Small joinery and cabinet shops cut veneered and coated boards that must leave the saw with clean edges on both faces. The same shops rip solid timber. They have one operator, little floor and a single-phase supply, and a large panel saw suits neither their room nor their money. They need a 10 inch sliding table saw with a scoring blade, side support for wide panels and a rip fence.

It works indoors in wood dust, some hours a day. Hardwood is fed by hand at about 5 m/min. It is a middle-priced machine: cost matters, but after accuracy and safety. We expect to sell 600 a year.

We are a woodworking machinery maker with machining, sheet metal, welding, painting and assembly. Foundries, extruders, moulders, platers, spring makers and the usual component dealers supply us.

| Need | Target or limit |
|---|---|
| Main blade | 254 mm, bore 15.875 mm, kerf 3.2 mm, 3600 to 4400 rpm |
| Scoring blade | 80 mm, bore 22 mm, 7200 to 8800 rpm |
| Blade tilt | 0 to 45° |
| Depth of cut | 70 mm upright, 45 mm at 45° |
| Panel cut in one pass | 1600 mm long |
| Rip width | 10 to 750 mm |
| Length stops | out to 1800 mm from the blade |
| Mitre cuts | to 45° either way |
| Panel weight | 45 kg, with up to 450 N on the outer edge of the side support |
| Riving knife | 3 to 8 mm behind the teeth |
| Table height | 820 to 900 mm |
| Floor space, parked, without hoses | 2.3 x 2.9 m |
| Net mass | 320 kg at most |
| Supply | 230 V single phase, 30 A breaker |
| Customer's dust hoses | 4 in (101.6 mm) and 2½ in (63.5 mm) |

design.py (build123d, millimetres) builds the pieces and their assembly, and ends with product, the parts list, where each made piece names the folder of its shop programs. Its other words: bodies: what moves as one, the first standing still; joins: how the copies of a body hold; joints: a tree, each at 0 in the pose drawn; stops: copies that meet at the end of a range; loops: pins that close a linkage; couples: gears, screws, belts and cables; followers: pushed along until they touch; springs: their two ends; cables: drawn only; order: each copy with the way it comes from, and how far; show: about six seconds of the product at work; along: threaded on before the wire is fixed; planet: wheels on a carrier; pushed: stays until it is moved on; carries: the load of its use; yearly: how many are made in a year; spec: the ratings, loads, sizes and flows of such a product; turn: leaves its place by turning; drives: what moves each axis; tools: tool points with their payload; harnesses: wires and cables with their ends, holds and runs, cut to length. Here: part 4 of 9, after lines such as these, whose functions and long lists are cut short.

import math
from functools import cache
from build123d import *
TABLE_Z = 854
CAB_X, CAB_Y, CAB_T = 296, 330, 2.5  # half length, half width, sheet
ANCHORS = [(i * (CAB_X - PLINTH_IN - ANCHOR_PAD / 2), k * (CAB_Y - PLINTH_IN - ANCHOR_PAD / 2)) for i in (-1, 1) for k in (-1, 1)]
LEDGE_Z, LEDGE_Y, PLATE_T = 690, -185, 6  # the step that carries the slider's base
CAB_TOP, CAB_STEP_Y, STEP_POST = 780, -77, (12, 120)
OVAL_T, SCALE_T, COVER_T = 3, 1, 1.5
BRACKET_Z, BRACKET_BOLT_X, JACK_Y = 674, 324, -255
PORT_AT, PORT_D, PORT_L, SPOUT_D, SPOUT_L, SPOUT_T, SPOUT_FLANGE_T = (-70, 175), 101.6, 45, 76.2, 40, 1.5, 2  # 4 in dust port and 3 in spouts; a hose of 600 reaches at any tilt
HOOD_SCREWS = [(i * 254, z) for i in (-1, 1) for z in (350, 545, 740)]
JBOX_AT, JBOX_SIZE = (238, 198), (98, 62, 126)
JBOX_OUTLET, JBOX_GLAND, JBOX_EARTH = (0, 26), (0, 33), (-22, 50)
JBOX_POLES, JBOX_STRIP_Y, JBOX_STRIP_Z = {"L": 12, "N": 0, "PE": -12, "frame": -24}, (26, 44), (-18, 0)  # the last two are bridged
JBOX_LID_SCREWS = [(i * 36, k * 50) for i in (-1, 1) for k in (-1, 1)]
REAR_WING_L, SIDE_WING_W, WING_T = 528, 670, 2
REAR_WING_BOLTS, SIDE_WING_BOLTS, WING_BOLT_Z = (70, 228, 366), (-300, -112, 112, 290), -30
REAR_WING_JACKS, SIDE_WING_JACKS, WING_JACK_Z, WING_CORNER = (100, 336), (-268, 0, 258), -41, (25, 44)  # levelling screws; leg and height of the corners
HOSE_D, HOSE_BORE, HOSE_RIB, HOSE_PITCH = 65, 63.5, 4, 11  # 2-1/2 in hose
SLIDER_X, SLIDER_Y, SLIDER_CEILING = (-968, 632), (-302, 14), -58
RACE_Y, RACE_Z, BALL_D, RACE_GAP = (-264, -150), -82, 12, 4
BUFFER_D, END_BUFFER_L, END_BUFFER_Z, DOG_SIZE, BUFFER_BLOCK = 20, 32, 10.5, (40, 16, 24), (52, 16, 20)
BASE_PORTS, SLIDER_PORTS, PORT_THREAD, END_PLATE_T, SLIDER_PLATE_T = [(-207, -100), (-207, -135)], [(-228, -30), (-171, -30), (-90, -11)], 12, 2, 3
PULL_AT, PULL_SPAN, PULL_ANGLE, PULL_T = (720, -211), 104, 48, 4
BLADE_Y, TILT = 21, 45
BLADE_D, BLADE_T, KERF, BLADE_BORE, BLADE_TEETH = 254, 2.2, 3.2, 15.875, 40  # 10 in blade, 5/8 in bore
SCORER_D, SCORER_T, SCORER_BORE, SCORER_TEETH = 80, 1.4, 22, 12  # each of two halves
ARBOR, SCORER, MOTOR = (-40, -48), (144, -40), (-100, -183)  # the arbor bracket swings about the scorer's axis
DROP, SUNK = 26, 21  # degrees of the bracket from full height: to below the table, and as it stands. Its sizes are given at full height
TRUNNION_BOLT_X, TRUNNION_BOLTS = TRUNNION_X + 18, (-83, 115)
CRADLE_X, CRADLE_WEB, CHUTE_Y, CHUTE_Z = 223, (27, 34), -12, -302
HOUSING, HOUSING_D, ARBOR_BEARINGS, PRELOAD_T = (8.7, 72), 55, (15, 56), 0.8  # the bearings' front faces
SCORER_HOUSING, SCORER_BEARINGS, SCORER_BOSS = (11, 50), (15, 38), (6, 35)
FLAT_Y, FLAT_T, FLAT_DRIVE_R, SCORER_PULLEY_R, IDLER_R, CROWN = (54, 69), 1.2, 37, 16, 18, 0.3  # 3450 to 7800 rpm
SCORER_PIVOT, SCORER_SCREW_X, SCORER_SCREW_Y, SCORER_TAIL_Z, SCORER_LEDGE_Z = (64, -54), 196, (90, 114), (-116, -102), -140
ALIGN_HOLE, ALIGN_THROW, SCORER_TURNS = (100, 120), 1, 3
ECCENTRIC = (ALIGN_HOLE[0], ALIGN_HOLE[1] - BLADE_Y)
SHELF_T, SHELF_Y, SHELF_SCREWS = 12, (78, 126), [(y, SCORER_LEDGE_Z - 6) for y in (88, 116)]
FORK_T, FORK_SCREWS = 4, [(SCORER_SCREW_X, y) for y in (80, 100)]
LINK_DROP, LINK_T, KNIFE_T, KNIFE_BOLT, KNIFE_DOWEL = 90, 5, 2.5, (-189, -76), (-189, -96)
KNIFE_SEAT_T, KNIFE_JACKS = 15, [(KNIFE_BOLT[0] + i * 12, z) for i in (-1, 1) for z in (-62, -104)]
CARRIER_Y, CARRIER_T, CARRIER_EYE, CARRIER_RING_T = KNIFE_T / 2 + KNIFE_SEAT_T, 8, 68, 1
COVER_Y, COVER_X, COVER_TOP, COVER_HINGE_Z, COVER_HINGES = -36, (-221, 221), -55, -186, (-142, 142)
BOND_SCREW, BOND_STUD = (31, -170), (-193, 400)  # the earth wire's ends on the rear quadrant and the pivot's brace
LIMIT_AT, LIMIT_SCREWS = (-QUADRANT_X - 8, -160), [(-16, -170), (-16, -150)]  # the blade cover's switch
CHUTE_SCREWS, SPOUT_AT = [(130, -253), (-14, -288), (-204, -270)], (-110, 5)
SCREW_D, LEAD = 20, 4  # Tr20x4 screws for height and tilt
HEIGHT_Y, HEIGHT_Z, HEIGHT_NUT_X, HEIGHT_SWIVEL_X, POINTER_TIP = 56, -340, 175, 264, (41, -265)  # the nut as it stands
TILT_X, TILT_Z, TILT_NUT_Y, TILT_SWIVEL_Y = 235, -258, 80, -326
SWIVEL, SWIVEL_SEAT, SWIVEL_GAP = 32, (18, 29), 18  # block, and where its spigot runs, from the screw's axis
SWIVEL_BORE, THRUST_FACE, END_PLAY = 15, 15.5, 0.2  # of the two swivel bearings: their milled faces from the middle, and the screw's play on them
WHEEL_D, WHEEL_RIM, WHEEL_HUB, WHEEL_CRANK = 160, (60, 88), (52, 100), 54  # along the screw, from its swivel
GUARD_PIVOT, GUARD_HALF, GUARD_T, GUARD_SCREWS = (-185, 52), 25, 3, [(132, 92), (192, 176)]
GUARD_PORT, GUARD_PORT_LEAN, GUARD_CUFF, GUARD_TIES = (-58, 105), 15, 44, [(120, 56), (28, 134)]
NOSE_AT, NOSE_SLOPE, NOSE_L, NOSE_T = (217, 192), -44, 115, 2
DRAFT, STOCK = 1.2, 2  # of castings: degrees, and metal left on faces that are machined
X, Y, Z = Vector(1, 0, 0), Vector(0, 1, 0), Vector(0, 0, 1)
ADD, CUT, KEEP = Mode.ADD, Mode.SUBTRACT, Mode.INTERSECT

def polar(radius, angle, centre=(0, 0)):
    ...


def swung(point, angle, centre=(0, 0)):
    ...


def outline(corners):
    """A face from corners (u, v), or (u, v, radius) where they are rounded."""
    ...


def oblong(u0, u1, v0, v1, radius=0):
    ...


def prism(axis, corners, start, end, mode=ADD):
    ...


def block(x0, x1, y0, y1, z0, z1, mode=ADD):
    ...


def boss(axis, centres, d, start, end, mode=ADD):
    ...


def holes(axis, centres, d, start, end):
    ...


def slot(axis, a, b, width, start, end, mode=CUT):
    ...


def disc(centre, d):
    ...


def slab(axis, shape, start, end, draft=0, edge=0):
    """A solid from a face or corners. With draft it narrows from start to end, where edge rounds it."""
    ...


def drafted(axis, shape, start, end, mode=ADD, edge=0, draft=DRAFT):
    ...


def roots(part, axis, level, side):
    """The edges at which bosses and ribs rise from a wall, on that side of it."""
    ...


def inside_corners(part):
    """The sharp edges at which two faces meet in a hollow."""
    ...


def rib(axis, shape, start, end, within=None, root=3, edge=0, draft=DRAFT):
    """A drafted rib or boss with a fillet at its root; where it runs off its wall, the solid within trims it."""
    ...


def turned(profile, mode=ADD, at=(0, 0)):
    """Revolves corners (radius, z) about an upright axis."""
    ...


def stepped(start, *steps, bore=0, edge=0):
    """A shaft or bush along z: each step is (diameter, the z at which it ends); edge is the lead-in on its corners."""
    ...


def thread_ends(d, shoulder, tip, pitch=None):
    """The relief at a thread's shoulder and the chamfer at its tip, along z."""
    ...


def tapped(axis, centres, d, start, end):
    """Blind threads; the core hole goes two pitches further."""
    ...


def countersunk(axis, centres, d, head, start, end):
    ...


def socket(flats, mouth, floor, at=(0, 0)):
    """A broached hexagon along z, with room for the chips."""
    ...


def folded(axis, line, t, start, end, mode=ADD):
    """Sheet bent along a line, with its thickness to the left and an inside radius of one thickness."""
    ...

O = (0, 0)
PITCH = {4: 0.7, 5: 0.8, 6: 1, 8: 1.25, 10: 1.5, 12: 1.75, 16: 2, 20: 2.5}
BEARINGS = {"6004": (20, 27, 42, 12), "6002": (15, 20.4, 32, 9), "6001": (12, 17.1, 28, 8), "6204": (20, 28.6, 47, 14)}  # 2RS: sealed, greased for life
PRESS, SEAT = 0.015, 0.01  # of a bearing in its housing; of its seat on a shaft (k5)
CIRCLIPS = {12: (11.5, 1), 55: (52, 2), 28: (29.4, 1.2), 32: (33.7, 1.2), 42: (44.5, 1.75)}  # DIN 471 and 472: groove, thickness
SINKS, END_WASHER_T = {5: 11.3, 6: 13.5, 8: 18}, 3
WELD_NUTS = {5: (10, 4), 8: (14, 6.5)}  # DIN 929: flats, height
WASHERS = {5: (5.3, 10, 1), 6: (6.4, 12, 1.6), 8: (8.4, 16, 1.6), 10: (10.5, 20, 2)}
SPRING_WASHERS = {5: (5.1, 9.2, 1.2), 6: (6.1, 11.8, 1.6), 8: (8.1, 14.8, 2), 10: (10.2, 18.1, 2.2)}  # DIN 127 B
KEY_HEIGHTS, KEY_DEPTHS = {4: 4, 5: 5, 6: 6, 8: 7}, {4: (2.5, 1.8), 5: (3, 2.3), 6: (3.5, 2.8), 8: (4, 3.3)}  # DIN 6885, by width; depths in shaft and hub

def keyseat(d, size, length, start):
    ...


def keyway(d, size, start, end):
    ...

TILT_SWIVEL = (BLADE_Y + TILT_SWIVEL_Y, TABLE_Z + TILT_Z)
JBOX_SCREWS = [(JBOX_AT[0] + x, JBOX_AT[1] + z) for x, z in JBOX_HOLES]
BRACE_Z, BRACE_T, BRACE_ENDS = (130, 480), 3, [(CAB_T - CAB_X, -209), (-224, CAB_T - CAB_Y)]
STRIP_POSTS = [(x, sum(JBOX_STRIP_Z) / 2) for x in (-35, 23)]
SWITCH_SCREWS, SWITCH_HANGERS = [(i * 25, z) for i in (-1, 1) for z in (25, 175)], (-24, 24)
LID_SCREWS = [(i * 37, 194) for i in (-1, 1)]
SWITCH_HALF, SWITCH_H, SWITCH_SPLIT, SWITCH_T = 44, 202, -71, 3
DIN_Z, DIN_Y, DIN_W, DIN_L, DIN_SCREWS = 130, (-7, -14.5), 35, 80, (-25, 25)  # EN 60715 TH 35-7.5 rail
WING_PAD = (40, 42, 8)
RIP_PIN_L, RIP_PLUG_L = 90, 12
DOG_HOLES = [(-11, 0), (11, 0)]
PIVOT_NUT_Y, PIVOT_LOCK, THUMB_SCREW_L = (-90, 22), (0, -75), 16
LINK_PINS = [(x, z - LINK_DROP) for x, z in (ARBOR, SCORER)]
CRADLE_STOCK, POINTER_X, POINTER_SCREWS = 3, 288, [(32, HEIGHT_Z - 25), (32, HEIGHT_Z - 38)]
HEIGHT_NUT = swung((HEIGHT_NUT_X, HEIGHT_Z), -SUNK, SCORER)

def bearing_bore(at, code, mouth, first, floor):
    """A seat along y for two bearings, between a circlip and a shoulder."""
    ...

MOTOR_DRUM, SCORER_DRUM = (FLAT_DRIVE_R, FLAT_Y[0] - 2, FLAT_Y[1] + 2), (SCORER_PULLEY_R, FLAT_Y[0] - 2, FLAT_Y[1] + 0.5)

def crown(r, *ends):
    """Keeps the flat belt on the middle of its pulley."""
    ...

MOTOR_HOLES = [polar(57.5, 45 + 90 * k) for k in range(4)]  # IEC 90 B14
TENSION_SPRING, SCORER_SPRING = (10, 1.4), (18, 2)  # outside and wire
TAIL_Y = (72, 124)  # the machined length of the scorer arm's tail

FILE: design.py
@cache
def scorer_casting():
    with BuildPart() as p:
        (x, z), (z0, z1), parting = SCORER_PIVOT, SCORER_TAIL_Z, SCORER_HOUSING[1]
        arm = [(x, z + 13), (SCORER[0] + 8, SCORER[1] + 17), (210, z1 + 6, 8), (210, z0 - 3, 3), (182, z0 - 3, 3), (130, -74, 30), (x, z - 13)]
        drafted("y", arm, parting, SCORER_BOSS[1] + 3)
        drafted("y", disc(SCORER_PIVOT, 32), parting, SCORER_BOSS[1] + ALIGN_THROW - STOCK)
        drafted("y", disc(SCORER, 44), parting, SCORER_HOUSING[0] - STOCK)
        fillet(roots(p.part, "y", SCORER_BOSS[1] + 3, -1), 2)
        rib("y", oblong(183, 209, z0 - 2.9, z1 + 3, 3), parting, TAIL_Y[1], slab("y", arm, parting, TAIL_Y[1] + 1, DRAFT))
        fillet([edge for edge in inside_corners(p.part) if edge.center().X < x + 20], 2)
    return p.part


@cache
def make_scorer_arm():
    """Rocks on its pivot to set the scorer's height, and slides with it into line with the main blade."""
    with BuildPart() as p:
        add(scorer_casting())
        holes("y", SCORER, 50, 0, SCORER_HOUSING[0])
        holes("y", SCORER_PIVOT, 40, 0, SCORER_BOSS[1] + ALIGN_THROW)
        for z, side in zip(SCORER_TAIL_Z, (-1, 1)):
            block(180, 212, *TAIL_Y, z, z + side * 5, CUT)
        bearing_bore(SCORER, "6002", SCORER_HOUSING[0], SCORER_BEARINGS[0], SCORER_BEARINGS[1] + 9)
        holes("y", SCORER_PIVOT, 12, 30, SCORER_HOUSING[1])
        holes("z", FORK_SCREWS, 5, *SCORER_TAIL_Z)
        for y, d in zip(SCORER_SCREW_Y, (8, 12.5)):
            holes("z", (SCORER_SCREW_X, y), d, *SCORER_TAIL_Z)
    return p.part


@cache
def make_scorer_pivot():
    with BuildPart() as p:
        stepped(SCORER_BOSS[0] - SCORER_BOSS[1] - ALIGN_THROW, (19.96, 0), (12, 14), edge=0.5)
        thread_ends(12, 0, 14)
        socket(5, 14, 9)
    return p.part


@cache
def make_scorer_spring():
    with BuildPart() as p:
        outside, wire = SCORER_SPRING
        stepped(0, (outside, SCORER_TAIL_Z[0] - SCORER_LEDGE_Z), bore=outside - 2 * wire)
    return p.part


@cache
def make_scorer_shelf():  # carries the scorer's three adjusters
    with BuildPart() as p:
        (x, y), (y0, y1) = ECCENTRIC, SHELF_Y
        prism("z", [(x - 11, y - 9, 8), (182, y - 9, 5), (182, y0, 5), (CRADLE_X, y0), (CRADLE_X, y1), (182, y1, 10), (x - 11, y + 10, 8)], -SHELF_T, 0)
        holes("z", ECCENTRIC, 10, -SHELF_T, 0)
        holes("z", (SCORER_SCREW_X, SCORER_SCREW_Y[1]), 8, -SHELF_T, 0)
        tapped("x", [(y, z - SCORER_LEDGE_Z) for y, z in SHELF_SCREWS], 6, CRADLE_X, CRADLE_X - 12)
    return p.part


@cache
def make_scorer_fork():
    with BuildPart() as p:
        x, y = ECCENTRIC
        prism("z", [(x - 10, y - 8.5, 2), (184, y - 8.5, 5), (184, TAIL_Y[0] + 1, 3), (208, TAIL_Y[0] + 1, 3), (208, TAIL_Y[1] + 1, 3), (184, TAIL_Y[1] + 1, 10), (x + 10, y + 8.5), (x - 10, y + 8.5, 2)], 0, FORK_T)
        slot("z", (x - 20, y), (x + 4, y), 8.1, 0, FORK_T)
        holes("z", FORK_SCREWS, 5.5, 0, FORK_T)
        for y, d in zip(SCORER_SCREW_Y, (8.5, 12)):
            holes("z", (SCORER_SCREW_X, y), d, 0, FORK_T)
    return p.part


ECCENTRIC_PIN = (SCORER_TAIL_Z[1] - SCORER_LEDGE_Z - 2, SCORER_TAIL_Z[1] - SCORER_LEDGE_Z + 8)


@cache
def make_scorer_eccentric():  # turned by a key through the table
    with BuildPart() as p:
        stepped(-SHELF_T - 14, (8, 0.5 - SHELF_T), (9.96, 0), (14, ECCENTRIC_PIN[1]), edge=0.3)
        thread_ends(8, 0.5 - SHELF_T, -SHELF_T - 14)
        add(slab("z", disc(O, 20) - disc((ALIGN_THROW, 0), 8), *ECCENTRIC_PIN), mode=CUT)
        socket(4, ECCENTRIC_PIN[1], ECCENTRIC_PIN[1] - 4, (ALIGN_THROW, 0))
    return p.part


SPINDLE_ENDS, SPINDLE_KEY, SPINDLE_SEAT = (-21, 69), (5, 14, 52), (SCORER_BEARINGS[0], SCORER_BEARINGS[1] + BEARINGS["6002"][3])


@cache
def make_scorer_spindle():
    with BuildPart() as p:
        stepped(SPINDLE_ENDS[0], (12, -4), (SCORER_BORE - 0.02, SCORER_T), (40, 8), (19, SCORER_BEARINGS[0]), (15 - SEAT, SPINDLE_ENDS[1]), edge=0.5)
        boss("z", O, 15 + SEAT, *SPINDLE_SEAT)
        thread_ends(12, -4, SPINDLE_ENDS[0])
        keyseat(15, *SPINDLE_KEY)
        socket(5, SPINDLE_ENDS[0], SPINDLE_ENDS[0] + 5)
        tapped("z", O, 5, SPINDLE_ENDS[1], SPINDLE_ENDS[1] - 11)
    return p.part


@cache
def make_scorer_sleeve():
    with BuildPart() as p:
        stepped(0, (19, SCORER_BEARINGS[1] - SCORER_BEARINGS[0] - 9), bore=15.2, edge=0.3)
    return p.part


@cache
def make_scorer_flange():
    with BuildPart() as p:
        turned([(11.05, 0), (19, 0), (19, 3), (13, 6.5), (6.1, 6.5), (6.1, 3.2), (11.05, 3.2)])
    return p.part


@cache
def make_scorer_pulley():
    with BuildPart() as p:
        stepped(SPINDLE_SEAT[1], (19, SPINDLE_SEAT[1] + 1.5), (25, SCORER_DRUM[1]), (2 * SCORER_PULLEY_R, SCORER_DRUM[2]), bore=15, edge=0.3)
        crown(*SCORER_DRUM)
        keyway(15, SPINDLE_KEY[0], SPINDLE_SEAT[1], SCORER_DRUM[2])
    return p.part


@cache
def make_scorer_washer():
    with BuildPart() as p:
        stepped(0, (24, 3.5))
        countersunk("z", [O], 5.5, SINKS[5], 3.5, 0)
    return p.part


@cache
def make_knife_carrier():  # turns on the arbor housing and is kept level by the link
    with BuildPart() as p:
        x, z = ARBOR
        prism("y", [(x, z + 16), (-207, -52, 5), (-207, -112, 5), (-90, -112, 20), (x - 12, z - LINK_DROP - 14, 10), (x + 14, z - LINK_DROP - 14, 10), (x + 24, z)], 0, CARRIER_T)
        boss("y", ARBOR, CARRIER_EYE, 0, CARRIER_T)
        prism("y", [(-156, -64, 8), (-156, -96, 8), (-86, -96, 8), (-86, -56, 8)], 0, CARRIER_T, CUT)
        holes("y", ARBOR, HOUSING_D, 0, CARRIER_T)
        holes("y", LINK_PINS[0], 8, 0, CARRIER_T)
        holes("y", [KNIFE_BOLT, KNIFE_DOWEL], 10, 0, CARRIER_T)
    return p.part


@cache
def make_carrier_spring():  # waved, drawn as it sits; it holds the carrier against its shoulder, so that the knife has no side play
    with BuildPart() as p:
        stepped(0, (CARRIER_EYE - 1, CARRIER_RING_T), bore=HOUSING_D + 0.5)
    return p.part


@cache
def make_carrier_shim():
    with BuildPart() as p:
        stepped(0, (CARRIER_EYE, CARRIER_RING_T), bore=HOUSING_D + 0.1)
    return p.part


@cache
def make_knife_seat():  # its four set screws bring the knife into line with the blade
    with BuildPart() as p:
        prism("y", oblong(KNIFE_BOLT[0] - 18, KNIFE_BOLT[0] + 18, -111, -55, 5), 0, KNIFE_SEAT_T)
        holes("y", [KNIFE_BOLT, KNIFE_DOWEL], 10.5, 0, KNIFE_SEAT_T)
        holes("y", KNIFE_JACKS, 5, 0, KNIFE_SEAT_T)
    return p.part


@cache
def make_knife_link():
    with BuildPart() as p:
        slot("y", *LINK_PINS, 22, 0, LINK_T, ADD)
        holes("y", LINK_PINS, 10, 0, LINK_T)
    return p.part


@cache
def make_shoulder_pin():
    with BuildPart() as p:
        stepped(-8, (8, 0), (9.95, LINK_T + 2 * END_PLAY), (14, 9), edge=0.2)
        thread_ends(8, 0, -8)
        socket(5, 9, 6)
    return p.part


GUARD_HOOK, GUARD_SPIGOT, GUARD_SWING = 12, 10, (-17.5, 22)
KNIFE_R, KNIFE_LAND, KNIFE_BEVEL = BLADE_D / 2 + 4, 1, 10  # its leading edge
KNIFE_TOP, KNIFE_SHOULDER, SUNK_ARBOR = 62, 11.5, swung(ARBOR, SUNK, SCORER)  # the shoulder lies 2 below the blade's crown


def sunk(x, z, *radius):
    """Where a point of the knife carrier stands; it keeps level as it follows the arbor."""
    return x + SUNK_ARBOR[0] - ARBOR[0], z + SUNK_ARBOR[1] - ARBOR[1], *radius


@cache
def make_riving_knife():
    """It follows the teeth to just below the blade's crown; its head holds the guard's heel 27 above the crown, clear of all that the blade can cut at any tilt."""
    with BuildPart() as p:
        front, nose = ARBOR[0] - KNIFE_R, SUNK_ARBOR[0] - 48
        foot = [sunk(-222, -34, 30), sunk(-205, -108, 4), sunk(front, -108, 3), sunk(front, ARBOR[1] - 12), (nose, SUNK_ARBOR[1])]
        head = [(nose, KNIFE_SHOULDER), (-163, KNIFE_SHOULDER, 5), (-148, 34, 60), (-120, 56), (-120, KNIFE_TOP, 2), (-214, KNIFE_TOP, 8), (-236, 2, 20)]
        prism("z", foot + head, -KNIFE_T / 2, KNIFE_T / 2)
        run = KNIFE_T / math.tan(math.radians(KNIFE_BEVEL))
        half = [(KNIFE_R, KNIFE_LAND / 2), (KNIFE_R + run, KNIFE_LAND / 2 + KNIFE_T), (0, KNIFE_LAND / 2 + KNIFE_T)]
        turned(half + [(r, -z) for r, z in half[::-1]], CUT, SUNK_ARBOR)
        slot("z", sunk(*KNIFE_BOLT), sunk(KNIFE_BOLT[0], -120), 10.3, -KNIFE_T, KNIFE_T)
        mouth = (GUARD_PIVOT[0] + GUARD_HOOK, GUARD_PIVOT[1])
        slot("z", GUARD_PIVOT, mouth, 6.3, -KNIFE_T, KNIFE_T)
        slot("z", mouth, (mouth[0], KNIFE_TOP + 8), 6.3, -KNIFE_T, KNIFE_T)
        holes("z", GUARD_PIVOT, GUARD_SPIGOT + 0.3, -KNIFE_T, KNIFE_T)  # the guard's spigots leave this eye only when the nut is backed off and the heel is sprung apart
    return p.part


@cache
def make_knife_clamp():
    with BuildPart() as p:
        prism("z", oblong(-15, 15, -34, 22, 4), 0, LINK_T)
        holes("z", [O, (0, KNIFE_DOWEL[1] - KNIFE_BOLT[1])], 10.5, 0, LINK_T)
    return p.part


HINGE_LEAF, HINGE_HOLES = 12, (-28, 28)
COVER_LUG_Z, COVER_RELIEF = (-127, -107), (4, 2)  # the shut cover rests on the cradle with a lug at each end


@cache
def make_chute_plate():
    with BuildPart() as p:
        y = CHUTE_Y - COVER_T
        folded("x", [(COVER_Y, COVER_HINGE_Z - 1), (COVER_Y, COVER_HINGE_Z - 12), (y, COVER_HINGE_Z - 12 + COVER_Y - y), (y, CHUTE_Z)], COVER_T, *COVER_X)
        prism("y", [(COVER_X[0], -180), (COVER_X[1], -180), (COVER_X[1], -232, 5), (62, -286), (-30, CHUTE_Z + 0.5), (-194, CHUTE_Z + 0.5, 5), (COVER_X[0], -262, 5)], -40, 0, KEEP)
        holes("y", CHUTE_SCREWS, 5.5, -20, 0)
    return p.part


@cache
def make_blade_cover():
    with BuildPart() as p:
        folded("x", [(-10, COVER_TOP + 3), (COVER_Y, COVER_TOP), (COVER_Y, COVER_HINGE_Z + 1)], COVER_T, *COVER_X)
        add(slab("z", outline(oblong(*COVER_X, COVER_Y - 1, 0)) - outline([(-21, COVER_Y - 2), (COVER_X[1] + 1, COVER_Y - 2), (COVER_X[1] + 1, -9.8), (-21, -9.8, 7)]), COVER_TOP - 6, 0), mode=CUT)
        prism("y", oblong(LIMIT_AT[0] - 7, COVER_X[0] + 10, LIMIT_AT[1] - 9, LIMIT_AT[1] + 9, 3), COVER_Y, COVER_Y + COVER_T)
        prism("z", oblong(120, 158, COVER_Y + 8, 10, 2), COVER_TOP - 6, 0, CUT)
        (x0, x1), (z0, z1), (deep, wide) = COVER_X, COVER_LUG_Z, COVER_RELIEF
        for x in COVER_X:
            prism("y", oblong(x - deep, x + deep, z0 - wide, z1 + wide, COVER_T / 2), COVER_Y, 0, CUT)
        folded("z", [(x0, CHUTE_Y), (x0, COVER_Y), (x1, COVER_Y), (x1, CHUTE_Y)], COVER_T, z0, z1)
        holes("y", [(x + u, COVER_HINGE_Z + HINGE_LEAF) for x in COVER_HINGES for u in HINGE_HOLES], 4.5, COVER_Y, 0)
    return p.part


@cache
def make_limit_switch():
    with BuildPart() as p:
        prism("x", oblong(-24, 22, -15, 15, 2), -8, 8)
        holes("y", O, 6.1, -24, -12)
        holes("x", [(y, z - LIMIT_AT[1]) for y, z in LIMIT_SCREWS], 4.3, -8, 8)
    return p.part


@cache
def make_limit_plunger():
    with BuildPart() as p:
        boss("y", O, 6, COVER_Y + COVER_T, -14)
    return p.part


@cache
def make_hinge_fixed_leaf():
    """Spring hinge, with its pin along x and its leaves' backs at y = 3."""
    with BuildPart() as p:
        boss("x", O, 6, -14, 14)
        block(-14, 14, 1.5, 3, -6, 0)
        boss("x", O, 3, -36, 36)
    return p.part


@cache
def make_hinge_moving_leaf():
    with BuildPart() as p:
        boss("x", O, 6, -36, 36)
        block(-36, 36, 1.5, 3, 0, HINGE_LEAF + 6)
        block(-14.1, 14.1, -4, 4, -4, 4, CUT)
        holes("x", O, 3.1, -36, 36)
        holes("y", [(u, HINGE_LEAF) for u in HINGE_HOLES], 4.5, 0, 3)
    return p.part


# ---- Height and tilt screws; z runs along the screw from its swivel towards the handwheel
HEIGHT_SPAN = [math.dist((HEIGHT_SWIVEL_X, HEIGHT_Z), swung(HEIGHT_NUT, angle, SCORER)) for angle in (0, DROP)]
TILT_SPAN = (TILT_NUT_Y - TILT_SWIVEL_Y, math.dist((TILT_SWIVEL_Y, TILT_Z), swung((TILT_NUT_Y, TILT_Z), -TILT)))
STOP_NUT_D, STOP_NUT_T, TILT_BOSS = 32, 10, 22


def swivel(bore, face=SWIVEL / 2):
    block(-SWIVEL / 2, SWIVEL_SEAT[0] - 0.1, -SWIVEL / 2, SWIVEL / 2, -face, face)
    boss("x", O, 19.95, 0, SWIVEL_SEAT[1] + 0.1)
    holes("z", O, bore, -SWIVEL, SWIVEL)
    tapped("x", O, 8, SWIVEL_SEAT[1] + 0.1, 16)


@cache
def make_swivel_nut():
    with BuildPart() as p:
        swivel(SCREW_D)
    return p.part


@cache
def make_height_swivel():
    with BuildPart() as p:
        swivel(SWIVEL_BORE, THRUST_FACE)
    return p.part


@cache
def make_tilt_swivel():
    with BuildPart() as p:
        block(-SWIVEL / 2, TILT_BOSS, -SWIVEL / 2, SWIVEL / 2, -THRUST_FACE, THRUST_FACE)
        holes("z", O, SWIVEL_BORE, -SWIVEL, SWIVEL)
        holes("x", O, 10, 0, SWIVEL)  # M10 x 1
    return p.part


@cache
def make_swivel_ring():
    with BuildPart() as p:
        stepped(TILT_BOSS, (26, SWIVEL / 2 + SWIVEL_GAP - 0.3), bore=16.2, edge=0.5)
    return p.part


SWIVEL_PIN = (9, CAB_X - TILT_X + 3.1)


@cache
def make_swivel_pin():
    with BuildPart() as p:
        stepped(SWIVEL_PIN[0], (10, TILT_BOSS), (15.95, SWIVEL_PIN[1] - 3), (20, SWIVEL_PIN[1]), edge=0.5)
        thread_ends(10, TILT_BOSS, SWIVEL_PIN[0], 1)
        socket(8, SWIVEL_PIN[1], SWIVEL_PIN[1] - 7)
    return p.part


WHEEL_KEY, THRUST_D, THRUST_L, THRUST_PIN = (4, 20, WHEEL_HUB[0] + 4), 21, 10, (4, 20)
THRUST_PIN_Z = THRUST_FACE + THRUST_L / 2


def lead_screw(span):
    stepped(-span - SWIVEL / 2 - STOP_NUT_T - 4, (SCREW_D, -THRUST_FACE - END_PLAY), (14.96, WHEEL_HUB[0] - 0.5), (11.98, WHEEL_HUB[1] - 1), edge=0.5)
    holes("x", (0, THRUST_PIN_Z), THRUST_PIN[0], -SCREW_D, SCREW_D)
    keyseat(12, *WHEEL_KEY)
    tapped("z", O, 6, WHEEL_HUB[1] - 1, WHEEL_HUB[1] - 16)


@cache
def make_height_screw():
    with BuildPart() as p:
        lead_screw(HEIGHT_SPAN[0])
    return p.part


@cache
def make_tilt_screw():
    with BuildPart() as p:
        lead_screw(TILT_SPAN[0])
    return p.part


@cache
def make_stop_nut():
    with BuildPart() as p:
        stepped(0, (STOP_NUT_D, STOP_NUT_T), bore=SCREW_D, edge=0.5)
        for axis, side in (("y", 1), ("x", -1)):
            holes(axis, (0, STOP_NUT_T / 2), 5, 0, side * STOP_NUT_D)
    return p.part


@cache
def make_thrust_collar():
    with BuildPart() as p:
        stepped(0, (THRUST_D, THRUST_L), bore=15, edge=0.3)
        holes("x", (0, THRUST_L / 2), THRUST_PIN[0], -THRUST_D, THRUST_D)
    return p.part


@cache
def make_lock_sleeve():
    """The lock knob presses it, by the handwheel's hub, on the swivel, which is then squeezed against the screw's shoulder."""
    start = THRUST_FACE + 0.05
    with BuildPart() as p:
        stepped(start, (27, start + THRUST_L + 5), (22, WHEEL_HUB[0]), bore=15.2, edge=0.5)
        holes("z", O, THRUST_D + 0.6, start, start + THRUST_L + 1)
    return p.part


WHEEL_PARTING, WHEEL_STOCK = WHEEL_RIM[0] + 6, 1.5
WHEEL_GRIPS = [polar(WHEEL_D / 2 - 8.5, 18 + 36 * k) for k in range(10)]


@cache
def handwheel_casting():
    with BuildPart() as p:
        z0, z1, r = WHEEL_RIM[0], WHEEL_RIM[1] + WHEEL_STOCK, WHEEL_D / 2
        back, front = WHEEL_HUB[0] - WHEEL_STOCK, WHEEL_HUB[1] + WHEEL_STOCK
        turned([(0, back), (15, back), (15.5, z0, 3), (r + 2.2, z0), (r + 2.5, WHEEL_PARTING), (r + 1.5, z1), (r - 9, z1), (r - 10, z0 + 14, 4), (48, z0 + 6, 30), (16, z0 + 6, 4), (14, front), (0, front)])
        for at in WHEEL_GRIPS:
            drafted("z", disc(at, 20), z0 + 7, z1, draft=2.5)
        drafted("z", disc((WHEEL_CRANK, 0), 22), z0 + 5, z1, draft=2.5)
        fillet(inside_corners(p.part), 2.5)
    return p.part


@cache
def make_handwheel():
    """A dished wheel, painted inside and turned bright on its rim."""
    with BuildPart() as p:
        (z0, z1), r = WHEEL_RIM, WHEEL_D / 2
        add(handwheel_casting())
        turned([(6, WHEEL_HUB[0]), (r - 12, WHEEL_HUB[0]), (r, z0 + 4, 5), (r, z1, 4), (30, z1), (30, WHEEL_HUB[1]), (6, WHEEL_HUB[1])], KEEP)
        keyway(12, 4, *WHEEL_HUB)
        tapped("z", (WHEEL_CRANK, 0), 8, z1, z1 - 15)
    return p.part


@cache
def make_wheel_knob():
    with BuildPart() as p:
        turned([(0, -14), (3, -14), (3, 0), (12, 0), (12, 6), (22, 10, 2), (22, 26, 4), (0, 27)])
        holes("z", [polar(22.6, 15 * k) for k in range(24)], 3, 8, 27)
    return p.part


@cache
def make_wheel_handle():
    with BuildPart() as p:
        turned([(0, -12), (4, -12), (4, 0), (9, 0), (9, 24), (11, 26), (12.5, 105, 4), (0, 105)])
    return p.part


@cache
def make_folded_handle():
    with BuildPart() as p:
        stepped(-12, (8, 0), (18, 20))
        boss("x", (0, 14), 23, -8, 76)
    return p.part


@cache
def make_tilt_pointer():
    with BuildPart() as p:
        (y, tip), z, foot = POINTER_TIP, HEIGHT_Z + 9, POINTER_SCREWS[1][1] - 6
        y0, y1 = y - 7.5, y + 0.5
        folded("y", [(CAB_X + 4, tip), (CAB_X + 4, z), (POINTER_X, z), (POINTER_X, foot)], 1, y0, y1)
        prism("x", oblong(y0 - 8, y1 - 1, foot, z - 8, 2), POINTER_X, POINTER_X + 1)
        prism("x", [(y0, z + 12), (y0, tip), (y1 - 1, tip)], CAB_X, CAB_X + 6, CUT)
        holes("x", POINTER_SCREWS, 4.5, POINTER_X, POINTER_X + 1)
    return p.part


# ---- Blade guard
GUARD_OUTLINE = [(-205, 31, 5.5), (-205, 68, 6), (-135, 82, 30), (-96, 128, 10), (-8, 138, 20), (75, 158, 80), (196.5, 198.3), (203.5, 198.3, 4), (214, 186, 6), (118, 31, 5.5)]
GUARD_ROOM = [(-202, 30, 3), (-202, 65.5, 3), (-133, 79, 33), (-94, 125, 7), (-7, 135, 23), (76, 155, 83), (201, 196.5, 5), (210, 186, 3), (113.5, 30, 3)]
GUARD_BLISTERS = [[(-131, 32, 6), (-110, 100, 40), (10, 128, 90), (112, 88, 45), (112, 32, 6)], [(-129, 29, 3), (-107.5, 97, 37), (10, 125, 87), (109, 86, 42), (109, 29, 3)]]  # outside and inside
GUARD_GATE, BLISTER_H = (0, 41), 6
SILL_RISE = 1.6  # of the lower edge towards the seam, so that cavity and core shut at over 3 degrees
PORT_WAY = Vector(-math.sin(math.radians(GUARD_PORT_LEAN)), 0, math.cos(math.radians(GUARD_PORT_LEAN)))
PORT_PLANE = Plane((GUARD_PORT[0], 0, GUARD_PORT[1]), x_dir=Y, z_dir=PORT_WAY)


def guard_form(side, wall):
    """One half's outer form, or with wall the room inside it."""
    r, depth = HOSE_BORE / 2 - wall, GUARD_HALF - wall
    port = outline([(0, 0), (depth - 2, 0), (r, 36), (r, 72 + 10 * wall), (0, 72 + 14 * wall)])
    forms = [slab("y", GUARD_ROOM if wall else GUARD_OUTLINE, 0, side * depth, 1.5, 4.5 - wall),
             Solid.revolve(Plane(PORT_PLANE.origin, x_dir=side * Y.cross(PORT_WAY), z_dir=-side * Y) * port, 180, Axis(PORT_PLANE.origin, PORT_WAY))]
    if side < 0:  # the blister that gives room to the tilted blade's chips
        body = (forms[0] + slab("y", GUARD_BLISTERS[bool(wall)], 0, -depth - BLISTER_H, 1.5, 4.5 - wall)).solid()
        forms[0] = body if wall else body.fillet(1, inside_corners(body))
    return forms


def guard_holes(side):
    """Place, bore and boss of each screw."""
    return [(GUARD_PIVOT, 6.6, 15), (GUARD_SCREWS[0], 8.8, 14), (GUARD_SCREWS[1], 6.8, 12), *((at, 4.9 if side < 0 else 3.6, 9.5) for at in GUARD_TIES)]


def knife_slot(side):
    return slab("y", oblong(-215, -195, 30, 71), 0, side * (KNIFE_T / 2 + 0.3), 3)


def guard_sill(side):
    """The draft of the lower edge, which the core forms as far as the side wall."""
    wall, z = side * (GUARD_HALF - GUARD_T + BLISTER_H * (side < 0)), GUARD_GATE[1]
    return slab("x", [(0, z + SILL_RISE), (wall, z), (wall, 10), (0, 10)], -230, 150) & slab("y", oblong(-220, 140, 20, z + 5), 0, wall, 3)


def guard_half(side):
    add(guard_form(side, 0))
    block(-220, 220, -50, 50, 0, GUARD_GATE[1], CUT)
    add([guard_sill(side), *guard_form(side, GUARD_T)], mode=CUT)
    for at, bore, d in guard_holes(side):
        rib("y", disc(at, d), side * (GUARD_HALF - GUARD_T + 0.05), side * KNIFE_T / 2 * (at == GUARD_PIVOT), root=1, draft=0.6)
        if at == GUARD_PIVOT:  # the bosses squeeze the knife, and their spigots stand in its eye
            drafted("y", disc(at, GUARD_SPIGOT), side * KNIFE_T / 2, side * 0.15)
        drafted("y", disc(at, bore), 0, side * (GUARD_HALF + 8), CUT, draft=0.6)
    add(knife_slot(side), mode=CUT)


@cache
def make_guard_left():
    with BuildPart() as p:
        guard_half(-1)
    return p.part


@cache
def make_guard_right():
    with BuildPart() as p:
        guard_half(1)
    return p.part


@cache
def make_guard_nose():
    """Two cheeks and a lip, bent hot from the sloping front at z = 0; it covers the scoring blade."""
    with BuildPart() as p:
        outer, bend = GUARD_HALF + NOSE_T, 2 * NOSE_T
        folded("x", [(outer, -150), (outer, 0), (-outer, 0), (-outer, -150)], NOSE_T, -30, NOSE_L - bend - 2)
        prism("y", [(0, 0), (NOSE_L - bend - 2, 0), (NOSE_L - bend - 2, -60, 10), (84, -117, 40), (42, -142, 20), (-4, -148, 12), (-24, -20, 8), (0, -8)], -outer, outer, KEEP)
        folded("y", [(NOSE_L, -50), (NOSE_L, 0), (0, 0)], NOSE_T, bend + 2 - outer, outer - bend - 2)
        for (x, z), d in zip(GUARD_SCREWS, (8.5, 6.5)):
            holes("y", swung((x - NOSE_AT[0], z - NOSE_AT[1]), -NOSE_SLOPE), d, -outer, outer)
    return p.part


# ---- What each piece is made of
WHITE, GREEN, CREAM, BLACK, RED = "#e2e2e2 paint", "#237a62 paint", "#efe9dc paint", "black paint", "#d2202a paint"
ALU, STEEL, ZINC, DARK, NYLON = "aluminium", "steel", "zinc steel", "blackened steel", "black plastic"
PIECES = {}


def made(material, finish, names, **more):
    for name in names.split(", "):
        PIECES[name] = {"folder": name.lower().replace(" ", "_"), "material": material, "finish": finish, **more}


def bought(names, what, finish=None, material=None, grams=None, **more):
    for name in names.split(", "):
        PIECES[name] = {key: value for key, value in {"bought": what, "finish": finish, "material": material, "grams": grams, **more}.items() if value}
    return names


def thread(piece, male, d, start, end, pitch=None, **more):
    start, end = ((0, 0, z) if isinstance(z, (int, float)) else z for z in (start, end))
    PIECES[piece].setdefault("threads", []).append({"male": male, "d": d, "pitch": pitch or PITCH[d], "from": start, "to": end, **more})
    return piece


made("mild steel S235", GREEN, "Plinth front, Plinth end, Anchor pad, Front panel, Leg, Leg top, Leg sole, Post, Post plate, Post foot, Arm shell, Arm cover, Arm end, Arm hub, Hub plate, Buffer post")
made("mild steel S235", WHITE, "Infeed wall, Outfeed wall, Front wall, Back wall, Ledge, Top rail, Step post, Base bracket, Pivot doubler, Pivot brace, Swivel socket, Pivot block, Pivot foot, Pivot collar, "
     "Outer beam, Inner beam, Side beam, Beam sleeve, Cross beam, Square bracket")
made("steel DC01", WHITE, "Motor cover, Cabinet floor")
made("mild steel S235", WHITE, "Dust port, Spout, Spout flange, Spout box, Spout plate")
made("steel DC01", CREAM, "Rear wing, Side wing, Wing stiffener, Wing corner, Switch bracket, Base end plate, Slider end plate")
made("mild steel S235", CREAM, "Base catch plate, Pull plate")
made("steel DC01", BLACK, "Fence cap, Fence shelf, Chute plate")
made("mild steel S235", "#45444a paint", "Hose support")
made("steel DC01", RED, "Blade cover, Tilt pointer")
made("mild steel S235", BLACK, "Arm beam, Motor plate")
made("mild steel S235", ZINC, "Base nut, Push nut, Slot nut, Mitre nut, Pivot nut, Nut strip, Outrigger bar, Outrigger key, Rip clamp bar, Square link, Stop dog, Buffer block, "
     "Fence washer, Arm washer, Rail bar, Wing pad, Support strip, Knife link, Knife clamp, End washer")
made("mild steel S235", DARK, "Knife carrier, Knife seat, Gib plate, Tensioner plate, Tensioner stud, Scorer shelf, Scorer fork")
made("free-cutting steel 11SMnPb30", ZINC, "Base spacer, Table spacer, Rail spacer, Post stud, Fence bolt, Fence pivot, Roller spacer, Shoulder pin, Idler bush, Scorer washer, Stop nut, Thrust collar")
made("free-cutting steel 11SMnPb30", DARK, "Rip cam, Index pin, Clamp pad, Roller pin, Arm roller, Arbor sleeve, Arbor pulley, Scorer pulley, Scorer pivot, Scorer sleeve, Scorer eccentric, Swivel pin, Lock sleeve")
made("steel C45", DARK, "Arm shaft, Bracket pivot, Arbor, Arbor flange, Arbor nut, Scorer spindle, Scorer flange, Height screw, Tilt screw")
made("alloy steel 42CrMo4", ZINC, "Rip lever, Mitre bar")  # all three from quenched and tempered bar
made("alloy steel 42CrMo4", DARK, "Clamp post")
made("mild steel S235", "#d6d6cf paint", "Rip rail")
made("bearing steel 100Cr6", DARK, "Base race, Slider race")
made("spring steel", DARK, "Scorer spring, Tension spring, Index spring")
made("spring steel", STEEL, "Riving knife")
made("cast iron", STEEL, "Main table")
made("cast iron", "#333333 paint", "Front trunnion, Rear trunnion, Front quadrant, Rear quadrant, Cradle, Arbor bracket, Scorer arm, Motor pulley")
made("brass C360", "brass", "Swivel nut, Height swivel, Tilt swivel, Swivel ring")
made("aluminium 6063-T6", ALU, "Slider base, Sliding table, Rip fence, Rip scale, Support bar, Crosscut fence, Fence end, Extension bar, Stop block, Mitre fence")
made("aluminium 6061-T6", ALU, "Throat strip, Idler, Flip stop, Mitre flag")
made("aluminium 6061-T6", BLACK, "Mitre stop block, Clamp arm")
made("aluminium 6061-T6", "#d6d6cf paint", "Rip keeper")
made("aluminium 6061-T6", "#45292b paint", "Mitre index")
made("aluminium 5052-H32", ALU, "Tilt scale, Angle scale")
made("aluminium 5052-H32", "#85786c paint", "Oval plate")
made("aluminium A356", ALU, "Handwheel", inside=BLACK)
made("aluminium A356", "#d6d6cf paint", "Rip saddle")
made("cast iron", BLACK, "Mitre head")
made("acetal (POM)", NYLON, "Ball cage, Fence tip, Arm wiper, Rip roller")
made("felt", "grey felt", "Race wiper")
made("PC", "clear", "Guard left, Guard right, Guard nose")
MOTOR_NAME = "single-phase induction motor 230 V 19 A 3700 W 3450 rpm, IEC 90 B14, with start and run capacitors"
SWITCH_NAME = "enclosure of a magnetic switch 88 x 202 x 128, with start button and latching stop button"
STARTER_NAME = "motor starter 230 V 25 A: contactor with 230 V coil and holding contact, and thermal overload relay set to 19 A"
bought("Motor case", MOTOR_NAME, BLACK, "aluminium A380", 27700)
bought("Motor shaft", MOTOR_NAME, STEEL, "steel C45", 300)
bought("Magnetic switch", SWITCH_NAME, "#3c3a3c plastic", "ABS V0")
bought("Switch lid", SWITCH_NAME, "#3c3a3c plastic", "ABS V0")
bought("Stop button", SWITCH_NAME, "#d23a48 plastic", "ABS V0", 20)
bought("Start button", SWITCH_NAME, "#237a62 plastic", "ABS V0", 10)
bought("Contactor", STARTER_NAME, "#c4c6c4 plastic", "PA6-GF30", 380)
bought("Overload relay", STARTER_NAME, "#55585c plastic", "PA6-GF30", 170)
bought("DIN rail", f"DIN rail EN 60715 TH 35-7.5, {DIN_L} long", ZINC, "steel DC01")
bought("Earth terminal", "DIN rail earth terminal 6 mm2", "#9cb82a plastic", "PA6", 22)
bought("Fuse terminal", "DIN rail terminal with a 5 x 20 control fuse T1A 250 V for the contactor's coil", "#c4c6c4 plastic", "PA6", 15)
bought("Stop contact", "clip-in contact block for a push button, normally closed, 230 V", "#d23a48 plastic", "PA6", 12)
bought("Start contact", "clip-in contact block for a push button, normally open, 230 V", "#237a62 plastic", "PA6", 12)
bought("Junction box, Junction box lid", "junction box 98 x 126 x 62", "#3c3a3c plastic", "ABS V0")
bought("Terminal strip", "screw terminal strip 4-way 6 mm2, 450 V 41 A, with a bridge between two ways", "#e6e2d4 plastic", "PA6", 35)
bought("Main blade", "carbide-tipped saw blade 254 x 3.2 x 15.875, 40 teeth", STEEL, "tool steel O1")
bought("Scoring blade", "half of a split scoring blade 80 x 22, 12 teeth", STEEL, "tool steel O1")
bought("Vee belt", "V-belt M-20 (3L200)", "black rubber", "rubber CR", flexible=True)
bought("Flat belt", "endless flat belt 15 x 1.2 x 840", "black rubber", "rubber CR", flexible=True)
bought("Hinge fixed leaf, Hinge moving leaf", "spring hinge 72", DARK, "steel DC01")
bought("Limit switch, Limit plunger", "sealed plunger limit switch 230 V 5 A", "#3c3a3c plastic", "PA6-GF30")
bought("Preload washer", "wave spring washer 34 x 41 for a 6004 bearing", DARK, "spring steel")
bought("Carrier spring", "wave spring washer 55.5 x 67 x 0.8, 300 N at a height of 1", DARK, "spring steel")
bought("Carrier shim", "shim ring DIN 988 55 x 68 x 1", STEEL, "steel DC01")
bought("Spring pin", "grooved pin with neck DIN 1469 6 x 16", STEEL, "steel C45")
bought("Tie mount", "self-adhesive cable tie mount 28 x 28", NYLON, "PA6")
bought("Lock body", "cam-action indexing plunger M16, pin 8", DARK, "steel C45")
bought("Lock pin", "cam-action indexing plunger M16, pin 8", DARK, "steel C45")
bought("Levelling foot", "levelling foot 42 M12x53", "black rubber", "steel C45", 90)
bought("Buffer", "rubber buffer 20 x 18 M6", "black rubber", "rubber NR", 10)
bought("End buffer", "polyurethane stop buffer 20 x 32 M6, 90 Shore A", "black rubber", "rubber PU", 18)
bought("Pull handle", "bridge handle 112 M6", NYLON, "PA6-GF30", 60)
bought("Push handle", "fixed grip 31 x 118 M10", NYLON, "PA6-GF30", 100)
bought("Rip grip", "tapered grip 21 x 64 M8", NYLON, "PA6-GF30", 22)
bought("Wheel handle", "revolving handle 25 x 105 M8", NYLON, "PA6-GF30", 90)
bought("Folded handle", "fold-away revolving handle 23 x 84 M8", NYLON, "PA6-GF30", 90)
bought("Wheel knob", "knurled knob 44 M6x14", NYLON, "PA6-GF30", 35)
bought("Mitre lever", "adjustable clamp lever 45 M6x18", NYLON, "steel C45", 30)
bought("Fence knob", "star knob 48 M8", NYLON, "PA6-GF30", 40)
bought("Thumb screw", "knurled thumb screw DIN 653 M6x16", ZINC, "free-cutting steel 11SMnPb30")
bought("Index knob", "knurled knob 11 x 16 M5", DARK, "free-cutting steel 11SMnPb30")
bought("Hole plug", "hole plug 20", NYLON, "LDPE")
bought("Ball", f"BALL {BALL_D}")  # picked by size for each slider, to take up its play
bought("Rip cam pin", f"ISO2338 8x{RIP_PIN_L}")
for name, d, start, end in (("Levelling foot", 12, 22, 75), ("Buffer", 6, 0, -6), ("End buffer", 6, 0, -10), ("Thumb screw", 6, 0, -THUMB_SCREW_L), ("Push handle", 10, 0, -12), ("Wheel handle", 8, 0, -12), ("Folded handle", 8, 0, -12), ("Wheel knob", 6, 0, -14),
                            ("Mitre lever", 6, 0, -18)):
    thread(name, True, d, start, end)
for name, d, depth in (("Fence knob", 8, 20), ("Rip grip", 8, 16), ("Index knob", 5, 10)):
    thread(name, False, d, 0, depth)
thread(bought("Pad screw M6x12", "set screw M6x12 with brass pad and locking patch", DARK, "bolt steel 23MnB4"), True, 6, 0, -12)
thread("Lock body", True, 16, 0, -5, 1.5)

for name, d, places, y0, y1 in (("Junction box", 4, JBOX_LID_SCREWS, JBOX_SIZE[1] - 3, JBOX_SIZE[1] - 15), ("Junction box", 4, STRIP_POSTS, JBOX_STRIP_Y[0], JBOX_STRIP_Y[0] - 12),
                                ("Magnetic switch", 5, SWITCH_SCREWS, 0, -10), ("Magnetic switch", 4, LID_SCREWS, SWITCH_SPLIT, SWITCH_SPLIT + 13)):
    for x, z in places:
        thread(name, False, d, (x, y0, z), (x, y1, z))
for at in MOTOR_HOLES:
    thread("Motor case", False, 8, (*at, 0), (*at, 16))
thread("Motor shaft", False, 8, -50, -32)
for side in (-1, 1):
    thread("Pull handle", False, 6, (side * PULL_SPAN / 2, 0, 0), (side * PULL_SPAN / 2, 0, 14))


def star_knob(size, d, length):
    return thread(bought(f"Star knob {size} M{d}x{length}", f"star knob {size} M{d}x{length}", NYLON, "steel C45", 35 + d * d * length // 160), True, d, 0, -length)


def clamp_lever(d, length):
    return thread(bought(f"Clamp lever M{d}x{length}", f"adjustable clamp lever M{d}x{length}", NYLON, "steel C45", 60 + d * d * length // 160), True, d, 0, -length)


def tube_cap(w, h):
    return bought(f"Tube cap {w}x{h}", f"ribbed tube insert {w} x {h}", NYLON, "LDPE")


def dowel(d, length):
    return bought(f"Dowel {d}x{length}", f"ISO2338 {d}x{length}")


def washer(d):
    return bought(f"Washer M{d}", f"ISO7089 M{d}")


def spring_washer(d):
    return bought(f"Spring washer M{d}", f"spring lock washer DIN 127 B M{d}", ZINC, "spring steel")


def weld_nut(d):
    return thread(bought(f"Weld nut M{d}", f"hexagon weld nut DIN 929 M{d}", STEEL, "mild steel S235"), False, d, 0, WELD_NUTS[d][1])


def wave_washer(d):
    return bought(f"Wave washer M{d}", f"DIN137 M{d}")


def circlip(d):
    kind, standard = ("Bore", 472) if CIRCLIPS[d][0] > d else ("Shaft", 471)
    return bought(f"{kind} circlip {d}", f"circlip DIN {standard} {d}", DARK, "spring steel", flexible=True)


def key(size, length):
    return bought(f"Key {size}x{length}", f"parallel key DIN 6885 A {size} x {KEY_HEIGHTS[size]} x {length}", STEEL, "steel C45")


# ---- Where each copy goes, in the order of assembly
PLACES, BODIES, JOINS, ORDER = {}, {"frame": []}, [], []
STANDARDS = {"Cap screw": "ISO4762", "Button screw": "ISO7380", "Countersunk screw": "ISO10642", "Hex bolt": "ISO4017", "Set screw": "ISO4026", "Stud": "ROD", "Nut": "ISO4032", "Lock nut": "ISO7040",
             "Thin nut": "ISO4035"}
PLATED = {(4, 6), (4, 8), (4, 10), (4, 16), (5, 10), (5, 12), (5, 25), (6, 45), (6, 60), (6, 65), (8, 14), (8, 25)}  # bright, like the hex bolts; the other screws are black
LOCKED = [washer, spring_washer]


def thread_locker(copy):
    return {"to": copy, "by": "glue"}


class Bench:
    """Puts copies on one body, from one datum. With a name, they are built aside as a group."""

    def __init__(self, body, datum=Location(), group=None, steps=ORDER):
        self.body, self.datum, self.group, self.steps = body, datum, group, [] if group else steps

    def on(self, body, datum=Location()):
        return Bench(body, self.datum * datum, steps=self.steps)

    def point(self, *at):
        return (self.datum * Pos(*at)).position

    def way(self, way):
        return self.point(*way) - self.datum.position

    def step(self, copies, way, travel, path=None, **more):
        moves = {"path": [self.way(move) for move in path]} if path else {} if "in_place" in more or not self.steps else {"from": self.way(way), "travel": travel}
        self.steps.append({"put": copies, **moves, **more})

    def place(self, piece, at=(0, 0, 0), axis=Z, x=None):
        """The piece's origin goes to at, its z along axis and its x along x."""
        PLACES.setdefault(piece, []).append(self.datum * Plane(at, x_dir=x or (Y if abs(axis.X) > 0.5 else X), z_dir=axis).location)
        name = f"{piece}-{len(PLACES[piece])}"
        BODIES.setdefault(self.body, []).append(name)
        return name

    def put(self, piece, at=(0, 0, 0), axis=Z, x=None, way=None, travel=60, to=(), by="weld", **more):
        name = self.place(piece, at, axis, x)
        self.step([name], way or axis, travel, **more)
        JOINS.extend([name, other, by] for other in ([to] if isinstance(to, str) else to))
        return name

    def washers(self, kinds, d, at, axis, **more):
        """Stacks them from at, and gives the seat on top."""
        for kind in kinds:
            self.put(kind(d), at, axis, **more)
            at = Vector(at) + axis * (WASHERS if kind is washer else SPRING_WASHERS)[d][2]
        return at

    def screw(self, kind, d, length, at, axis=Z, then=(), under=(), **more):
        """then: its further way out, once it has left its hole; under: the washers under its head."""
        moves = {"travel": length + 2, "path": then and [axis * (length + 2), *then]}
        piece = bought(f"{kind} M{d}x{length}", f"{STANDARDS[kind]} M{d}x{length}", ZINC if kind == "Hex bolt" or (d, length) in PLATED else None)
        return self.put(piece, self.washers(under, d, at, axis, **moves), axis, **moves, **more)

    def nut(self, d, at, axis=Z, kind="Nut", under=(), **more):
        moves = {"travel": 20, **more}
        return self.put(bought(f"{kind} M{d}", f"{STANDARDS[kind]} M{d}"), self.washers(under, d, at, axis, **moves), axis, **moves)

    def bearing(self, code, at, axis, inner, outer, way=None):
        rings = [self.on(body).place(bought(f"{ring} ring {code}", f"BEARING {code}"), at, axis) for ring, body in (("Inner", inner), ("Outer", outer))]
        self.step(rings, way or axis, 70)
        return rings

    def mount(self, other, way=Z, travel=100, path=None, **more):
        self.steps.append({"group": other.group, "steps": other.steps})
        self.step(["@" + other.group], way, travel, path, **more)


def at_y(xz, y):
    return xz[0], y, xz[1]


def pressed(piece, *others):
    JOINS.extend([other, piece, "press"] for other in others)


def hose_end(bench, spigot, bore, at, axis, x=None, finish="black rubber", **more):
    """A hose's cuff on its spigot, under a clamp."""
    cuff = bench.put(bought(f"Hose cuff {bore}", f"end cuff of a suction hose {bore}", finish, "TPU"), at, axis, x, to=spigot, by="press", **more)
    bench.put(bought(f"Hose clamp {bore}", f"worm-drive hose clamp for {bore} hose", ZINC, "steel DC01"), Vector(at) + axis * 6, axis, x, to=cuff, by="clamp", **more)


def races(bench, strip, profile, vees):
    """The strips are slid into their dovetails, whose lips are then rolled tight."""
    for y, angle in zip(RACE_Y, vees):
        for flank in (-45, 45):
            bench.put(strip, (0, y, RACE_Z), Vector(0, *polar(1, angle + flank + 90)), X, X, 1700, profile, "crimp")


def lay_key(shaft, d, size, length, start):
    shaft.put(key(size, length), (d / 2 - KEY_DEPTHS[size][0], 0, start), way=X, travel=10)


EARTH_SEAT = 4.7 + WASHERS[5][2]


def earth_stud(bench, at, axis, wall, **more):
    """A weld stud with the nut and washer on which a ring terminal lies."""
    stud = bench.put(thread(bought("Stud M5x16", "weld stud ISO 13918 M5x16, earth stud", STEEL, "mild steel S235"), True, 5, 0, -16), Vector(at) + axis * 16, axis, to=wall, **more)
    bench.nut(5, at, axis)
    bench.put(washer(5), Vector(at) + axis * (EARTH_SEAT - WASHERS[5][2]), axis)
    return stud


def wing_bolt(at, outward):
    seat = Vector(*at, WING_BOLT_Z) + outward * WING_T
    top.put("Wing pad", seat, outward, Z, path=[-Z * 20, outward * 100, -Z * 50])
    top.screw("Hex bolt", 8, 25, seat + outward * WING_PAD[2], outward, [outward * 100], [spring_washer])


def wing_fittings(wing, sheet, length, width, jacks, inward):
    """A wing's four corners, and the screws that level it against the iron table."""
    for (i, k), along in zip(((-1, -1), (1, -1), (1, 1), (-1, 1)), (X, Y, -X, -Y)):
        wing.put("Wing corner", (i * (length / 2 - WING_T), k * (width / 2 - WING_T), -2 * WING_T - 0.5), x=along, way=-Z, to=sheet)
    for at in jacks:
        tip = Vector(*at, WING_JACK_Z)
        wing.put(weld_nut(8), tip + inward * WING_T, inward, to=sheet)
        wing.screw("Set screw", 8, 20, tip + inward * 20, inward)
        wing.nut(8, tip + inward * (WING_T + WELD_NUTS[8][1]), inward)


def slider_end(bench, x, side):
    bench.put("Slider end plate", (x - SLIDER_PLATE_T * (side < 0), 0, 0), way=side * X)
    for at in SLIDER_PORTS:
        bench.screw("Button screw", 5, 12, (x + side * SLIDER_PLATE_T, *at), side * X)


def stop_dog(bench, x, y):
    bench.put("Stop dog", (x, y, SLIDER_CEILING), way=-Z)
    for u, _ in DOG_HOLES:
        bench.screw("Countersunk screw", 6, 35, (x + u, y, SLIDER_CEILING - DOG_SIZE[2] + 0.03), -Z)


TOP, UNIT = Pos(0, 0, TABLE_Z), Pos(0, BLADE_Y, TABLE_Z)
BRACKET_POSE, LINK_POSE = (Pos(x, 0, z) * Rot(0, -SUNK, 0) * Pos(-x, 0, -z) for x, z in (SCORER, LINK_PINS[1]))
CARRIER_POSE = Pos(*at_y(sunk(0, 0), 0))
floor, top, unit = Bench("frame"), Bench("frame", TOP), Bench("cradle", UNIT)

# The cabinet is MIG welded, then powder coated
plinth = [floor.put("Plinth front", (0, -CAB_Y, 0), x=-X)]
plinth += [floor.put("Plinth end", (side * CAB_X, 0, 0), x=-side * Y, way=side * X, to=plinth[0]) for side in (1, -1)]
plinth += [floor.put("Plinth front", (0, CAB_Y, 0), way=Y, to=plinth[1:])]
for x, y in ANCHORS:
    floor.put("Anchor pad", (x, y, 0), travel=110, to=[plinth[1 if x > 0 else 2], plinth[3 if y > 0 else 0]])
floor.put("Cabinet floor", (0, 0, CAB_T), travel=110, to=plinth)
ends = {1: floor.put("Infeed wall", travel=110, to=plinth[1]), -1: floor.put("Outfeed wall", travel=110, to=plinth[2])}
floor.put("Pivot doubler", (CAB_T - CAB_X, 0, 0), way=X, to=ends[-1])
floor.put("Dust port", (-CAB_X, *PORT_AT), -X, travel=70, to=ends[-1])
PORT_SPOUT = floor.put("Spout", (CAB_T - CAB_X, *PORT_AT), X, to=ends[-1])
floor.put("Swivel socket", (TILT_X, *TILT_SWIVEL), X, way=-X, to=ends[1])
floor.put("Front wall", (0, -CAB_Y, 0), travel=700, to=[plinth[0], *ends.values()])
floor.put("Pivot brace", way=(X + Y).normalized(), to=[ends[-1], "Front wall-1"])
floor.put("Back wall", (0, CAB_Y, 0), travel=800, to=[plinth[3], *ends.values()])
for at in HOOD_SCREWS + JBOX_SCREWS:
    floor.put(weld_nut(5), at_y(at, CAB_Y - CAB_T), -Y, to="Back wall-1")
for side, wall in ends.items():
    floor.put("Step post", (side * (CAB_X - CAB_T - STEP_POST[0] / 2), CAB_STEP_Y, CAB_TOP - PLATE_T - STEP_POST[1]), way=-side * X, to=wall)
    top_rail = floor.put("Top rail", (0, 0, CAB_TOP - PLATE_T / 2), side * Z, side * X, Z, to=wall)
    for y in TRUNNION_BOLTS:
        floor.put(weld_nut(8), (side * TRUNNION_BOLT_X, BLADE_Y + y, CAB_TOP - PLATE_T), -Z, to=top_rail)
    floor.put("Base bracket", (0, 0, BRACKET_Z - PLATE_T / 2), side * Z, side * X, side * X, to=wall)
floor.put("Ledge", (0, 0, LEDGE_Z), to=["Front wall-1", *ends.values()])
jbox = Bench("frame", Pos(*at_y(JBOX_AT, CAB_Y)))
EARTH_STUD = earth_stud(jbox, at_y(JBOX_EARTH, 0), Y, "Back wall-1")
DOUBLER_X, BRACE_X = (CAB_T + t - CAB_X for t in (PLATE_T, BRACE_T))
CRADLE_STUD = earth_stud(floor, (BRACE_X, *BOND_STUD), X, "Pivot brace-1", path=[X * 100, Y * 200, Z * 500])
panel = Bench("frame", Pos(0, -CAB_Y, 0), "front panel")
panel.put("Front panel")
